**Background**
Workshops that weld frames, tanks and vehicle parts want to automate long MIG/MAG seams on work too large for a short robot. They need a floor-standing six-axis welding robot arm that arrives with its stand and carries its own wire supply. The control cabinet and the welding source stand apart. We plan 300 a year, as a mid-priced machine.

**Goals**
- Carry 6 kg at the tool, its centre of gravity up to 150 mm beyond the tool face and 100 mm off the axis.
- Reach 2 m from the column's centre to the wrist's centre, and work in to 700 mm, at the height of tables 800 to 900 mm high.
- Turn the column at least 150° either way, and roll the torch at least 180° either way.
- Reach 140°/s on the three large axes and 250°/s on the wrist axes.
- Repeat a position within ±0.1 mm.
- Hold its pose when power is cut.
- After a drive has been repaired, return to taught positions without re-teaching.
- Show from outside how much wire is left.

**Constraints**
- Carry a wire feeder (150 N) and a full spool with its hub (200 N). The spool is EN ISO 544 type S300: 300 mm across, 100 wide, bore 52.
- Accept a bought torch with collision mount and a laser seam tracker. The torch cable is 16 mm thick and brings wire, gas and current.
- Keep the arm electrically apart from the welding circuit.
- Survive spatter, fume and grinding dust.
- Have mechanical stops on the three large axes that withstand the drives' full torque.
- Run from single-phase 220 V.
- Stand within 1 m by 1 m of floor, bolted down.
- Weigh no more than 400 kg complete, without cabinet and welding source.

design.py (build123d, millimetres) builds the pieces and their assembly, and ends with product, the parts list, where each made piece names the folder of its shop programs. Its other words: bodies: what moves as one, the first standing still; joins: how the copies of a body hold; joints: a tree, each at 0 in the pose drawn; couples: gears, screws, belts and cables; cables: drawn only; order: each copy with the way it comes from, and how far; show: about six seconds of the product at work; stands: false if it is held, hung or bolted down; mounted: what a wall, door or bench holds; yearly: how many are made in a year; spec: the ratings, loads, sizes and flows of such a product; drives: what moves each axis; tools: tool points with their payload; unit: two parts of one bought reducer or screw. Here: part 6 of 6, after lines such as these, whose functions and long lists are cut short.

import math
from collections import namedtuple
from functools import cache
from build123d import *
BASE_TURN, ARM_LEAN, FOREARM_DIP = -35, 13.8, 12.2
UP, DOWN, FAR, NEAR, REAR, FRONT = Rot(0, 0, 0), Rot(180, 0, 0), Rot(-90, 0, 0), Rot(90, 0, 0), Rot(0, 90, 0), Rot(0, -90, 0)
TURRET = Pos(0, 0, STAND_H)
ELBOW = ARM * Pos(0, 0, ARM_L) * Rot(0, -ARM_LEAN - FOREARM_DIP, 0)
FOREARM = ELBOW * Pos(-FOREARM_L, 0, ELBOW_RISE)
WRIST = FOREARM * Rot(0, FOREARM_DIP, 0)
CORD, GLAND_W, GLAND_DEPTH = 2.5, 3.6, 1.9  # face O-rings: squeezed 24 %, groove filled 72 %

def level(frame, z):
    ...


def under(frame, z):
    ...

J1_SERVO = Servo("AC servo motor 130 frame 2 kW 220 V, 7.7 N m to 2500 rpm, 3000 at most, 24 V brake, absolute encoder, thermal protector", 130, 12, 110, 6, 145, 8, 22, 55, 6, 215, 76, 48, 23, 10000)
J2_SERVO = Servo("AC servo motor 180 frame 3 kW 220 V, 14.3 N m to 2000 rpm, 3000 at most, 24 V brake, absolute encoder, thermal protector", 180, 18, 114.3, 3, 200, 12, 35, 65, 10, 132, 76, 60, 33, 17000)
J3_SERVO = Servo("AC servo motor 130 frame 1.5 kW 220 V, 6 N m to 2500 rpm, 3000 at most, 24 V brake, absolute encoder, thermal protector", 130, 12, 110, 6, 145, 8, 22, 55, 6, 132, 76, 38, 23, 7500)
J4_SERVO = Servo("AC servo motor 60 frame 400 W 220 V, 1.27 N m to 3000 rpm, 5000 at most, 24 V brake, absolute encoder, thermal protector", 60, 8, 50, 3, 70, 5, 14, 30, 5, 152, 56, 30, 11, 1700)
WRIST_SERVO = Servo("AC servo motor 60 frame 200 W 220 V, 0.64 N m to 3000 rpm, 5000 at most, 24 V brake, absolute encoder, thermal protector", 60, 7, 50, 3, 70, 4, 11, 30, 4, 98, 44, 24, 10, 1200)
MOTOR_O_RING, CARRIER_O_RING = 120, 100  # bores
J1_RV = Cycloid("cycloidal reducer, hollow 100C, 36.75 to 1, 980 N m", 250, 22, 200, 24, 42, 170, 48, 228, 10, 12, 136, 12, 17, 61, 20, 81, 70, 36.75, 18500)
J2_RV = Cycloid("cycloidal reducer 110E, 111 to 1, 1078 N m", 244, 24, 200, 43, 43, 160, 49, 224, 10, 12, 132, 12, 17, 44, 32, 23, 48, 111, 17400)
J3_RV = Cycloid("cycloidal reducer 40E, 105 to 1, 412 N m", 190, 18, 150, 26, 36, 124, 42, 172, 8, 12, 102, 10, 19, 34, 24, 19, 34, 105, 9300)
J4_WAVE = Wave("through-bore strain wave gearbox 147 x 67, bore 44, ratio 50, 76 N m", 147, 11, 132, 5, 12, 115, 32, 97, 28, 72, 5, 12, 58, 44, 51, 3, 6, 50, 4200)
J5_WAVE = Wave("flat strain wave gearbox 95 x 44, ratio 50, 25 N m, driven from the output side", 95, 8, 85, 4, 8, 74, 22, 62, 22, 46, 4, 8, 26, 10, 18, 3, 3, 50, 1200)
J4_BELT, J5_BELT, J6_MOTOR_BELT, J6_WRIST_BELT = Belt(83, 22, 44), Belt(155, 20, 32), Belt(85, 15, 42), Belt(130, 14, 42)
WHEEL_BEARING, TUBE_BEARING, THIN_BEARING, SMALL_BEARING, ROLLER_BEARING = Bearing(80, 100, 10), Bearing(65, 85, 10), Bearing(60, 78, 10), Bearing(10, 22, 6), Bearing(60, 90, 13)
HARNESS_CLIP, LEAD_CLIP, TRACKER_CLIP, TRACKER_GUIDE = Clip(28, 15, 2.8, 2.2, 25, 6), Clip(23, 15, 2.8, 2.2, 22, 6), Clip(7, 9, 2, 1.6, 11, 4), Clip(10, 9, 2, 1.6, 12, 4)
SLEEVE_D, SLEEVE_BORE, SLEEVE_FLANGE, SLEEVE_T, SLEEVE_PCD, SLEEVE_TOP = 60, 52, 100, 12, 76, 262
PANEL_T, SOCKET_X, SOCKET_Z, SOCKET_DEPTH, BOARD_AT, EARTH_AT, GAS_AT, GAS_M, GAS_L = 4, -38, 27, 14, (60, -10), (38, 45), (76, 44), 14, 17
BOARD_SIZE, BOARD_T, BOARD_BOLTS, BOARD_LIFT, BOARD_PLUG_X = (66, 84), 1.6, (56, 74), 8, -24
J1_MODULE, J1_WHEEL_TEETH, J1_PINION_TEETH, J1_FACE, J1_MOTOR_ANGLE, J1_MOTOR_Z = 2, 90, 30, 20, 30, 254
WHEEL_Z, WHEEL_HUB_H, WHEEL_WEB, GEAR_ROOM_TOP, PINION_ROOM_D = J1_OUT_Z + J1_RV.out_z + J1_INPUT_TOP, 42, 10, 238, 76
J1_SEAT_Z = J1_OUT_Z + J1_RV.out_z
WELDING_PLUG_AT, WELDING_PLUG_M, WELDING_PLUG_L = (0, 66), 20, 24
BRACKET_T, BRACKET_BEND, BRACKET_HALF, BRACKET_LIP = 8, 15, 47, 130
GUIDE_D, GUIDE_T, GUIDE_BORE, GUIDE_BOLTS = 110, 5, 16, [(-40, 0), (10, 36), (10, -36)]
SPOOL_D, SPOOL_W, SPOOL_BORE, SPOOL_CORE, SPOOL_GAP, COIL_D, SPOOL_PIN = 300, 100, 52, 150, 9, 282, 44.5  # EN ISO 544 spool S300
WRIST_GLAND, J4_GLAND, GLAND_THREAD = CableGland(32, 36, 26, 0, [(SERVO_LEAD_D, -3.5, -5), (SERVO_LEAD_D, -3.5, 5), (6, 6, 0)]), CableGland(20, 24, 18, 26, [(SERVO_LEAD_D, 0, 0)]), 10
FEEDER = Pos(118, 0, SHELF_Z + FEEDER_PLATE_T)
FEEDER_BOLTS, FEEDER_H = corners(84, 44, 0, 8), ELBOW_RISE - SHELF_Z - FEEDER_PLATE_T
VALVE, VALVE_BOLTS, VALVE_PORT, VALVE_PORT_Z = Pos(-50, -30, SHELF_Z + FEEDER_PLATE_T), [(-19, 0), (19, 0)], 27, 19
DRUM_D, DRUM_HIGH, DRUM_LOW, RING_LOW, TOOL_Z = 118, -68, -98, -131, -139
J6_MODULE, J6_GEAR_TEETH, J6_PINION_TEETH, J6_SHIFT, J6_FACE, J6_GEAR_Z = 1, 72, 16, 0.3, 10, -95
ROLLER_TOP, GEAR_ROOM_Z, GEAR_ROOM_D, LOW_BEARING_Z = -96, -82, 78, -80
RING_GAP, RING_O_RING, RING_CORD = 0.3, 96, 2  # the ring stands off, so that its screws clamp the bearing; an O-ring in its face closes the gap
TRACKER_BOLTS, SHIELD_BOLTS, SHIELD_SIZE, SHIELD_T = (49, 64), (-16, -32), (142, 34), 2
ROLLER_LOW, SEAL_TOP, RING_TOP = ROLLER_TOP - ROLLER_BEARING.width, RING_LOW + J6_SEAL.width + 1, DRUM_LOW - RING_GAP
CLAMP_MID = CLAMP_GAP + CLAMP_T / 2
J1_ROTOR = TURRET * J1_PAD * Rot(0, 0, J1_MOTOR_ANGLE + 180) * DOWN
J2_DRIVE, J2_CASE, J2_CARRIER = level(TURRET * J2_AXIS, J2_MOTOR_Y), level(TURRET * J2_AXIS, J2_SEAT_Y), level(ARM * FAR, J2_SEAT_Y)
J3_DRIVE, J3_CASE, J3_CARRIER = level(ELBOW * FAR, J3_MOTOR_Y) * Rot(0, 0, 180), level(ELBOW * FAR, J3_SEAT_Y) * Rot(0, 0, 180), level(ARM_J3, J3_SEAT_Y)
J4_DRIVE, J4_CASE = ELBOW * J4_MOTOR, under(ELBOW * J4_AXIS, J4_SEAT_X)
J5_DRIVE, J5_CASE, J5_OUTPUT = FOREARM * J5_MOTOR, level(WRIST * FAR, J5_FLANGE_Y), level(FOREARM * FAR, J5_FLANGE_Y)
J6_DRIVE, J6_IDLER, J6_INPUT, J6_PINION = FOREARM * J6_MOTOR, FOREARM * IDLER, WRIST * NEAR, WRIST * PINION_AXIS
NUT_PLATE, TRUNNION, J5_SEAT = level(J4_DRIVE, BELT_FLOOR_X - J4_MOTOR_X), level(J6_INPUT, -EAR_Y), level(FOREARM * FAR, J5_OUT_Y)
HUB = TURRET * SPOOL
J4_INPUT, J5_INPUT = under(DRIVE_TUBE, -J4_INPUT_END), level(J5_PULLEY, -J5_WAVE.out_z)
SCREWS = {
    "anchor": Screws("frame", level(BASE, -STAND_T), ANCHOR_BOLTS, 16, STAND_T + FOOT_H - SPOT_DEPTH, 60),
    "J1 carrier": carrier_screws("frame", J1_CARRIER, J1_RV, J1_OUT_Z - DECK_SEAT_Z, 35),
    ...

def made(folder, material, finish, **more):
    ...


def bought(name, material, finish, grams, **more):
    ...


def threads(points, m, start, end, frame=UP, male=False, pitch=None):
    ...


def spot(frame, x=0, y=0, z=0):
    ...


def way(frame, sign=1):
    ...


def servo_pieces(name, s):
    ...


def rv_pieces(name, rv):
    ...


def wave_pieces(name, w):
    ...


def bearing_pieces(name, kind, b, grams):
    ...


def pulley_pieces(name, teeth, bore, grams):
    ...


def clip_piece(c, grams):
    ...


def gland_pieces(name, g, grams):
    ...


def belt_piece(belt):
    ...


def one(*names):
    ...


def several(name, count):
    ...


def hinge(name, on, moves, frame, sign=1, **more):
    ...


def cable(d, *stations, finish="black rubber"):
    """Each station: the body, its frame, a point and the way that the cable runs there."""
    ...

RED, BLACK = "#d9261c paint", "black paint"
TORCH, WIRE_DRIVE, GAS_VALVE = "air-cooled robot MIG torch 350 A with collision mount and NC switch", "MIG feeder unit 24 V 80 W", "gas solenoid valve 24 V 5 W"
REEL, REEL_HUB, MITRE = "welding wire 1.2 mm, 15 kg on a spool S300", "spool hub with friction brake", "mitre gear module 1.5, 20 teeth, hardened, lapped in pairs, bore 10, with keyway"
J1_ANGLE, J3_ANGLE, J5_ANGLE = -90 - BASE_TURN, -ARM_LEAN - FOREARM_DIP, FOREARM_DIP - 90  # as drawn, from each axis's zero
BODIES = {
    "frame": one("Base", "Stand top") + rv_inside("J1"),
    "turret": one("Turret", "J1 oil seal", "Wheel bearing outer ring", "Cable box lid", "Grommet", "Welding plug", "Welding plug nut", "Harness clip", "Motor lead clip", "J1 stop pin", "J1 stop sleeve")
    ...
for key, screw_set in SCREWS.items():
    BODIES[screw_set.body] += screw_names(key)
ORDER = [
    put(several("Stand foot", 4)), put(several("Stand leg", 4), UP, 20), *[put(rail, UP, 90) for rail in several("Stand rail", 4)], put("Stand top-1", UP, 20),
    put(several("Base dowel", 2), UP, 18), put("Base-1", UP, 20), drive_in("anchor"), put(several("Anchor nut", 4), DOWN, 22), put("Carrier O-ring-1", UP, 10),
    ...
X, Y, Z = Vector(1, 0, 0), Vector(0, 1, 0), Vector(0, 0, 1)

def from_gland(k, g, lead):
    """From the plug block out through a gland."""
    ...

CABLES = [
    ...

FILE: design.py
    cable(6, from_gland(0, WRIST_GLAND, 2), ("elbow", ELBOW, [((-102, -146, 138), X), ((-25, -84, 128), (1, 0.6, 0))]),
          ("elbow", ELBOW * FEEDER, [((-100, 0, 50), (1, 1, 0.3)), ((-76, 30, 70), (1, 0, 0.5))])),  # feeder motor, gas valve and the torch's switch
    cable(3, ("elbow", ELBOW * FEEDER, [((-80, 30, 82), -X)]), ("elbow", ELBOW * VALVE, [((14, 0, 56), -X)])),  # on to the valve's coil
    cable(6, ("elbow", ELBOW * VALVE, [((0, -VALVE_PORT, VALVE_PORT_Z), -Y), ((24, -48, 54), (0.6, 0.3, 1))]), ("elbow", ELBOW * FEEDER, [((-114, -13, FEEDER_H), Y)])),  # gas to the torch cable
]

product = {
    "name": "Six-axis arc welding robot, 6 kg, 2 m reach",
    "yearly": 300,
    "pieces": {
        "Stand top": made("stand_top", "mild steel S235", "#3d3d3a paint"),
        "Stand leg": made("stand_leg", "mild steel S235", "#2e3134 paint"),
        "Stand rail": made("stand_rail", "mild steel S235", "#2e3134 paint"),
        "Stand foot": made("stand_foot", "mild steel S235", "#2e3134 paint"),
        "Base": made("base", "cast iron", BLACK),
        "Connector panel": made("connector_panel", "mild steel S235", BLACK),
        "Battery board": made("battery_board", "FR4", "green plastic"),
        "J1 sleeve": made("j1_sleeve", "steel C45", "blackened steel"),
        "Harness clamp": made("harness_clamp", "rubber NBR", "black rubber"),
        "Clamp ring": made("clamp_ring", "mild steel S235", "blackened steel"),
        "Sleeve liner": made("sleeve_liner", "acetal (POM)", "white plastic"),
        "J1 stop pin": made("j1_stop_pin", "structural steel S355", "blackened steel"),
        "Port clamp": made("port_clamp", "rubber NBR", "black rubber"),
        "J3 lead clamp": made("j3_lead_clamp", "rubber NBR", "black rubber"),
        "Wrist lead clamp": made("wrist_lead_clamp", "rubber NBR", "black rubber"),
        "J1 wheel": made("j1_wheel", "case-hardening steel 16MnCr5", "grey steel"),
        "J1 pinion": made("j1_pinion", "case-hardening steel 16MnCr5", "grey steel"),
        "Turret": made("turret", "ductile iron", RED),
        "Cable box lid": made("cable_box_lid", "mild steel S235", BLACK),
        "Lower arm": made("lower_arm", "ductile iron", RED),
        "Buffer": made("buffer", "rubber NBR", "dark grey rubber"),
        "Elbow housing": made("elbow_housing", "aluminium A356", RED),
        "Junction plate": made("junction_plate", "mild steel S235", "#303032 paint"),
        "Junction gasket": made("junction_gasket", "foam", "black rubber"),
        "J4 drive tube": made("j4_drive_tube", "aluminium 6061-T6", "aluminium"),
        "J4 nut plate": made("j4_nut_plate", "mild steel S235", "blackened steel"),
        "Rear plate": made("rear_plate", "aluminium 5052-H32", RED),
        "Sleeve bush": made("sleeve_bush", "acetal (POM)", "white plastic"),
        "J4 sleeve": made("j4_sleeve", "stainless steel 304", "stainless steel"),
        "Extension": made("extension", "aluminium A356", RED),
        "Forearm": made("forearm", "aluminium A356", RED),
        "Near cover": made("near_cover", "aluminium A356", "#2c2c2e paint"),
        "Far cover": made("far_cover", "aluminium A356", "#2c2c2e paint"),
        "Motor plate": made("motor_plate", "mild steel S235", "blackened steel"),
        "Bearing seat": made("bearing_seat", "aluminium 6061-T6", "aluminium"),
        "Idler shaft": made("idler_shaft", "steel C45", "bright steel"),
        "J5 seat": made("j5_seat", "aluminium 7075-T6", "aluminium"),
        "J5 pulley": made("j5_pulley", "aluminium 6061-T6", "aluminium"),
        "Trunnion": made("trunnion", "aluminium 7075-T6", "aluminium"),
        "J6 input shaft": made("j6_input_shaft", "steel C45", "bright steel"),
        "Input spacer": made("input_spacer", "steel C45", "bright steel"),
        "Pinion spacer": made("pinion_spacer", "steel C45", "bright steel"),
        "Wrist housing": made("wrist_housing", "aluminium A356", RED),
        "J6 pinion shaft": made("j6_pinion_shaft", "case-hardening steel 16MnCr5", "grey steel"),
        "J6 gear": made("j6_gear", "case-hardening steel 16MnCr5", "grey steel"),
        "J6 gear ring": made("j6_gear_ring", "case-hardening steel 16MnCr5", "grey steel"),
        "J6 bearing ring": made("j6_bearing_ring", "aluminium 7075-T6", BLACK),
        "Tool flange": made("tool_flange", "alloy steel 42CrMo4", "blackened steel"),
        "Wrist sleeve": made("wrist_sleeve", "steel C45", "bright steel"),
        "Torch adapter": made("torch_adapter", "phenolic laminate", "black plastic"),  # insulates the torch from the flange
        "Tracker clamp": made("tracker_clamp", "phenolic laminate", "black plastic"),  # with its cap, insulates the tracker from the torch
        "Clamp cap": made("clamp_cap", "phenolic laminate", "black plastic"),
        "Spatter shield": made("spatter_shield", "copper", "copper"),
        "Feeder plate": made("feeder_plate", "phenolic laminate", "black plastic"),  # the feeder is at welding voltage: this insulates it from the arm
        "Spool bracket": made("spool_bracket", "structural steel S355", BLACK),
        "Guide disc": made("guide_disc", "phenolic laminate", "#c9a55a plastic"),
        "Guard back": made("guard_back", "acrylic", "clear"),
        "Guard band": made("guard_band", "acrylic", "clear"),
        **servo_pieces("J1", J1_SERVO), **servo_pieces("J2", J2_SERVO), **servo_pieces("J3", J3_SERVO), **servo_pieces("J4", J4_SERVO), **servo_pieces("Wrist", WRIST_SERVO),
        **rv_pieces("J1", J1_RV), **rv_pieces("J2", J2_RV), **rv_pieces("J3", J3_RV), **wave_pieces("J4", J4_WAVE), **wave_pieces("J5", J5_WAVE),
        **bearing_pieces("Wheel", "thin section bearing", WHEEL_BEARING, 150), **bearing_pieces("Tube", "thin section bearing", TUBE_BEARING, 128), **bearing_pieces("Thin", "thin section bearing", THIN_BEARING, 103),
        **bearing_pieces("Small", "ball bearing 6900-2RS", SMALL_BEARING, 9), **bearing_pieces("Roller", "crossed roller bearing", ROLLER_BEARING, 300),
        **pulley_pieces("J4 motor pulley", J4_BELT.small, J4_SERVO.shaft, 42), **pulley_pieces("J5 motor pulley", J5_BELT.small, WRIST_SERVO.shaft, 31), **pulley_pieces("J6 motor pulley", J6_MOTOR_BELT.small, WRIST_SERVO.shaft, 44),
        **pulley_pieces("Small idler pulley", J6_WRIST_BELT.small, SMALL_BEARING.bore, 28), **pulley_pieces("Large pulley", J6_WRIST_BELT.large, SMALL_BEARING.bore, 120),
        "J4 belt": belt_piece(J4_BELT), "J5 belt": belt_piece(J5_BELT), "J6 motor belt": belt_piece(J6_MOTOR_BELT), "J6 wrist belt": belt_piece(J6_WRIST_BELT),
        "Mitre gear": bought(MITRE, "steel", "blackened steel", 40), "Mitre shim": bought("shim ring DIN 988 10 x 16 x 0.5, chosen from a set in steps of 0.02", "steel", "bright steel", 0.5),
        "Base dowel": {"bought": "ISO2338 12x30"}, "Forearm dowel": {"bought": "ISO2338 6x16"}, "Tool dowel": {"bought": "ISO2338 4x10"},
        "Buffer pin": bought("hardened dowel pin ISO 8734 16 x 55", "bearing steel", "ground steel", 86),
        "J1 stop sleeve": bought("rubber sleeve 22 x 30 x 30, NBR 90 Shore A", "rubber NBR", "black rubber", 12),
        "Sleeve seal": bought("rotary shaft seal 38 x 52 x 7, type A, nbr", "rubber", "black rubber", 14),
        **gland_pieces("Wrist lead gland", WRIST_GLAND, 30), **gland_pieces("J4 lead gland", J4_GLAND, 10),
        "Wrist lead plug": bought("in-line plug and socket, 12 poles, keyed and latching, 9 A 600 V", "PA6", "white plastic", 9),
        "Motor lead clip": clip_piece(LEAD_CLIP, 17), "Tracker lead clip": clip_piece(TRACKER_CLIP, 3), "Tracker lead guide": clip_piece(TRACKER_GUIDE, 4),
        "J1 oil seal": bought("rotary shaft seal 60 x 80 x 8, type A, nbr", "rubber", "black rubber", 39),
        "J6 oil seal": bought("rotary shaft seal 70 x 90 x 10, type A, nbr", "rubber", "black rubber", 52),
        "Power socket": bought("heavy-duty bulkhead connector 16B, 32 poles and earth, 16 A 500 V", "aluminium", "grey paint", 220),
        "Signal socket": bought("heavy-duty bulkhead connector 16B, 40 poles and earth, 10 A 250 V", "aluminium", "grey paint", 210),
        "Standoff": bought("hexagon standoff M3 x 8, male and female", "brass", "brass", 1.5, threads=threads([(0, 0)], 3, 0, -PANEL_T, male=True) + threads([(0, 0)], 3, BOARD_LIFT, 2)),
        "Earth washer": bought("serrated lock washer DIN 6798 A M6", "spring steel", "zinc steel", 0.3),  # drawn flat, without its teeth
        "Feeder washer": {"bought": "ISO7089 M6"},
        **{name: bought("large washer ISO 7093 M4", "steel", "zinc steel", 0.8) for name in ("Idler washer", "Mitre washer")},
        "Pinion set screw": {"bought": "ISO4026 M6x8"}, "Key": bought("parallel key DIN6885 A 3 x 3 x 10, steel C45", "steel C45", "bright steel", 0.7),
        "Grease plug": bought("taper screw plug DIN906 M10x1, steel, hexagon socket 5", "steel", "blackened steel", 3.9, threads=threads([(0, 0)], 10, 0, -8, male=True, pitch=1)),
        **{f"{name} O-ring": {"bought": f"ORING {d}x{CORD}"} for name, d in (("Motor", MOTOR_O_RING), ("Carrier", CARRIER_O_RING), ("Sleeve", SLEEVE_D))},
        "Ring O-ring": bought(f"O-ring {RING_O_RING} x {RING_CORD}, NBR 70 Shore A", "rubber NBR", "black rubber", 1.2),
        "Harness clip": clip_piece(HARNESS_CLIP, 20),
        "Buffer bush": bought("flanged compression limiter 6.4 x 9 x 20", "steel", "zinc steel", 5),
        "Earth tag": bought("bare ring terminal 6 mm2, M6", "copper", "tin", 2.1),
        "Gas inlet": bought("bulkhead push-in union for 6 mm tube, M14 x 1", "brass", "brass", 22, threads=threads([(0, 0)], GAS_M, 0, -GAS_L, male=True, pitch=1)), "Gas inlet nut": {"bought": "ISO4035 M14x1"},
        "Welding plug": bought("insulated welding panel plug 35-50, 400 A", "PA6", "black plastic", 90, threads=threads([(0, 0)], WELDING_PLUG_M, 0, -WELDING_PLUG_L, male=True, pitch=1.5)),
        "Welding plug nut": {"bought": "ISO4035 M20x1.5"}, "Anchor nut": {"bought": "ISO4032 M16"}, "Earth nut": {"bought": "ISO4032 M6"}, "Fitting nut": {"bought": "ISO4035 M16"}, "Guard spacer": {"bought": "ISO7089 M16"},
        "Jack screw": {"bought": "ISO4017 M4x20"}, "Jack nut": {"bought": "ISO4032 M4"}, "Axle nut": {"bought": "ISO4032 M16"},
        "Grommet": bought("rubber grommet for a 20 mm hole, 20 x 15, 2 mm panel", "rubber", "black rubber", 2),
        "Plug block": bought("modular connector, six keyed plug inserts, 16 A 400 V", "PA6", "grey plastic", 160),
        "Access plug": bought("blanking grommet for a 16 mm hole", "rubber", "black rubber", 1), "Wrist cap": bought("sealing cap 36 x 7, nbr", "rubber", "black rubber", 8),  # the cap is pressed in like a lip seal; its steel core is left off
        "Torch mount": bought(TORCH, "aluminium", "aluminium", 750), "Torch boot": bought(TORCH, "rubber", "black rubber", 50), "Torch collet": bought(TORCH, "steel", "chrome", 180),
        "Torch neck": bought(TORCH, "brass", "brass", 380), "Torch nozzle": bought(TORCH, "copper", "#7a4630 paint", 110),
        "Seam tracker": bought("laser seam tracker 24 V 6 W", "aluminium", "#242426 paint", 600, threads=threads([(z, CLAMP_MID) for z in TRACKER_BOLTS], 4, 0, 9, FRONT)),
        "Feeder body": bought(WIRE_DRIVE, "aluminium", "aluminium", 1500, threads=threads(FEEDER_BOLTS, 6, 0, 10)), "Feeder motor": bought(WIRE_DRIVE, "steel", "grey paint", 2200),
        "Feeder knobs": bought(WIRE_DRIVE, "PA6", "black plastic", 90), "Feeder outlet": bought(WIRE_DRIVE, "brass", "brass", 210),
        "Gas valve body": bought(GAS_VALVE, "brass", "brass", 130), "Gas valve coil": bought(GAS_VALVE, "PA6", "black plastic", 80),
        "Spool axle": bought(REEL_HUB, "steel", "zinc steel", 420, threads=threads([(0, 0)], 16, 0, -BRACKET_T - 18, male=True)),
        "Spool hub": bought(REEL_HUB, "PA6", "black plastic", 230, threads=threads([(0, 0)], 50, SPOOL_GAP + SPOOL_W - 6, SPOOL_GAP + SPOOL_W + 11, male=True, pitch=3)),
        "Spool nut": bought("spool retaining nut M50 x 3", "PA6", "black plastic", 35, threads=threads([(0, 0)], 50, 0, 11, pitch=3)),
        "Spool": bought(REEL, "PS", "#2a2b2e plastic", 700), "Wire coil": bought(REEL, "steel", "copper", 15000),
        "Conduit fitting": bought("wire conduit quick coupling M16", "PA6", "black plastic", 40, threads=threads([(0, 0)], GUIDE_BORE, 0, -15, male=True)),
        **{f"Screw M{s.m}x{s.length}": {"bought": f"ISO4762 M{s.m}x{s.length}", "finish": "blackened steel"} for s in SCREWS.values()},
    },
    "bodies": BODIES,

    "joins": [
        # MAG fillet welds
        *[[f"Stand leg-{k + 1}", other, "weld"] for k in range(4) for other in ("Stand top-1", f"Stand foot-{k + 1}", f"Stand rail-{k + 1}", f"Stand rail-{(k + 3) % 4 + 1}")],
        *[[rail, "Stand top-1", "weld"] for rail in several("Stand rail", 4)],
        ["Guard band-1", "Guard back-1", "glue"],  # acrylic cement
        # retaining compound; on the bearings a grade that lets go for service
        ["J4 sleeve-1", "Extension-1", "glue"], ["Wheel bearing outer ring-1", "Turret-1", "glue"], ["Tube bearing outer ring-1", "Elbow housing-1", "glue"], ["Thin bearing outer ring-1", "Forearm-1", "glue"],
        ["Tracker clamp-1", "Torch neck-1", "clamp"], ["Clamp cap-1", "Torch neck-1", "clamp"],
        ["Wheel bearing inner ring-1", "J1 wheel-1", "press"], ["Tube bearing inner ring-1", "J4 drive tube-1", "press"], ["Thin bearing inner ring-1", "Trunnion-1", "press"],
        *[[f"Small bearing outer ring-{k + 1}", seat, "press"] for k, seat in enumerate(one("Wrist housing", "Wrist housing", "Trunnion", "Trunnion", "Bearing seat", "Bearing seat"))],
        ["J1 oil seal-1", "Turret-1", "press"], ["J6 oil seal-1", "J6 bearing ring-1", "press"], ["Wrist cap-1", "Wrist housing-1", "press"], ["Wrist sleeve-1", "Tool flange-1", "press"],
        ["Sleeve seal-1", "Wrist housing-1", "press"], ["Sleeve liner-1", "J1 sleeve-1", "press"], ["Port clamp-1", "Elbow housing-1", "press"], ["J3 lead clamp-1", "Elbow housing-1", "press"],
        *[[clamp, "J1 sleeve-1", "press"] for clamp in several("Harness clamp", 2)], ["J1 stop pin-1", "Turret-1", "press"], ["J1 stop sleeve-1", "J1 stop pin-1", "press"],
        *[[pin, "Stand top-1", "press"] for pin in several("Base dowel", 2)], *[[pin, "Lower arm-1", "press"] for pin in several("Buffer pin", 2)],
        ["Forearm dowel-1", "Extension-1", "press"], ["Tool dowel-1", "Tool flange-1", "press"], ["Tool dowel-2", "Torch adapter-1", "press"],
        *[[plug, "Forearm-1", "press"] for plug in several("Access plug", 3) + several("Wrist lead clamp", 2)],
        *[[f"Buffer bush-{k + 1}", f"Buffer-{k // 2 + 1}", "press"] for k in range(4)],
    ],
    "joints": [  # The ranges are the controller's. Stops lie behind them: J1 at 172 either way, J2 at 86 back and 144 forward, J3 at 86 down and 160 up
        hinge("J1", "frame", "turret", level(TURRET, J1_SEAT_Z), range=[-170 - J1_ANGLE, 170 - J1_ANGLE]),
        hinge("J2", "turret", "lower arm", J2_CASE, -1, range=[ARM_LEAN - 80, ARM_LEAN + 135]),
        hinge("J3", "lower arm", "elbow", J3_CASE, range=[-80 - J3_ANGLE, 155 - J3_ANGLE]),
        hinge("J4", "elbow", "forearm", J4_CASE, range=[-150, 150]),
        hinge("J5", "forearm", "wrist", FOREARM * FAR, range=[-130 - J5_ANGLE, 105 - J5_ANGLE]),
        hinge("J6", "wrist", "flange", under(WRIST, ROLLER_LOW), range=[-220, 220]),
        hinge("J1 input", "turret", "J1 input", level(TURRET, WHEEL_Z)), hinge("J1 rotor", "turret", "J1 rotor", J1_ROTOR, -1),
        hinge("J2 rotor", "turret", "J2 rotor", J2_DRIVE, -1), hinge("J3 rotor", "elbow", "J3 rotor", J3_DRIVE),
        hinge("J4 input", "elbow", "J4 input", J4_INPUT), hinge("J4 rotor", "elbow", "J4 rotor", J4_DRIVE, -1),
        hinge("J5 input", "forearm", "J5 input", J5_INPUT), hinge("J5 rotor", "forearm", "J5 rotor", J5_DRIVE),
        hinge("J6 pinion", "wrist", "J6 pinion", under(J6_PINION, LOW_BEARING_Z)), hinge("J6 input", "wrist", "J6 input", TRUNNION),
        hinge("J6 idler", "forearm", "J6 idler", J6_IDLER), hinge("J6 rotor", "forearm", "J6 rotor", J6_DRIVE),
        hinge("spool", "turret", "spool", HUB, holds_by=["Spool axle-1", "Spool hub-1"]),  # the drag brake inside the bought hub
    ],
    "couples": [
        {"follows": "J1 input", "drive": "J1", "ratio": -J1_RV.ratio, "between": ["J1 reducer input-1", "J1 reducer cranks-1"], "unit": True},
        {"follows": "J1 rotor", "drive": "J1 input", "ratio": -J1_WHEEL_TEETH / J1_PINION_TEETH, "between": ["J1 pinion-1", "J1 wheel-1"]},
        {"follows": "J2 rotor", "drive": "J2", "ratio": J2_RV.ratio, "between": ["J2 reducer input-1", "J2 reducer cranks-1"], "unit": True},
        {"follows": "J3 rotor", "drive": "J3", "ratio": -J3_RV.ratio, "between": ["J3 reducer input-1", "J3 reducer cranks-1"], "unit": True},
        {"follows": "J4 input", "drive": "J4", "ratio": -J4_WAVE.ratio, "between": ["J4 reducer input-1", "J4 reducer output-1"], "unit": True},
        {"follows": "J4 rotor", "drive": "J4 input", "between": ["J4 motor pulley-1", "J4 drive tube-1"], "belt": "J4 belt-1"},
        {"follows": "J5 input", "drive": "J5", "ratio": J5_WAVE.ratio + 1, "between": ["J5 reducer input-1", "J5 reducer housing-1"], "unit": True},
        {"follows": "J5 rotor", "drive": "J5 input", "between": ["J5 motor pulley-1", "J5 pulley-1"], "belt": "J5 belt-1"},
        {"follows": "J6 pinion", "drive": "J6", "ratio": -J6_GEAR_TEETH / J6_PINION_TEETH, "between": ["J6 pinion shaft-1", "J6 gear-1"]},
        {"follows": "J6 input", "drive": "J6 pinion", "ratio": -1, "between": ["Mitre gear-2", "Mitre gear-1"]},
        {"follows": "J6 idler", "drive": "J6 input", "between": ["Small idler pulley-1", "Large pulley-2"], "belt": "J6 wrist belt-1"},
        {"follows": "J6 rotor", "drive": "J6 idler", "between": ["J6 motor pulley-1", "Large pulley-1"], "belt": "J6 motor belt-1"},
    ],
    "drives": [  # motor torque x ratio x efficiency, or the rating of reducer, belt or key where that is less
        {"joint": "J1", "by": ["J1 motor stator-1", "J1 motor rotor-1"], "rated": 680, "peak": 2000, "speed": 160, "brake": True},
        {"joint": "J2", "by": ["J2 motor stator-1", "J2 motor rotor-1"], "rated": 1078, "peak": 2695, "speed": 160, "brake": True},
        {"joint": "J3", "by": ["J3 motor stator-1", "J3 motor rotor-1"], "rated": 412, "peak": 1029, "speed": 170, "brake": True},
        {"joint": "J4", "by": ["J4 motor stator-1", "J4 motor rotor-1"], "rated": 76, "peak": 216, "speed": 294, "brake": True},
        {"joint": "J5", "by": ["Wrist motor stator-1", "Wrist motor rotor-1"], "rated": 25, "peak": 56, "speed": 294, "brake": True},
        {"joint": "J6", "by": ["Wrist motor stator-2", "Wrist motor rotor-2"], "rated": 11, "peak": 26, "speed": 427, "brake": True, "with": "J5"},
    ],
    "tools": [{"on": "Tool flange-1", "at": spot(WRIST, z=TOOL_Z), "payload_kg": 6}],
    "cables": CABLES,
    "order": ORDER,
    "show": [
        {"move": {"J1": -30, "J2": 32, "J3": 10, "J4": 25, "J5": 14, "J6": -110}, "seconds": 1.6},
        {"move": {"J1": 20, "J2": 36, "J3": 14, "J4": -25, "J5": 18, "J6": 115, "spool": 240}, "seconds": 3, "steady": True},
        {"move": {"J1": 0, "J2": 0, "J3": 0, "J4": 0, "J5": 0, "J6": 0}, "seconds": 1.6},
    ],
    "stands": False,
    "mounted": several("Stand foot", 4),  # by one M12 floor anchor each, which belongs to the site
    "spec": {
        "grams": 350000,
        "volts": 220,
        "loads": [{"on": "Feeder plate-1", "newtons": 150, "way": way(DOWN), "at": spot(ELBOW * FEEDER)}, {"on": "Spool axle-1", "newtons": 200, "way": way(DOWN), "at": spot(HUB, z=SPOOL_GAP + SPOOL_W / 2)}],
    },
}
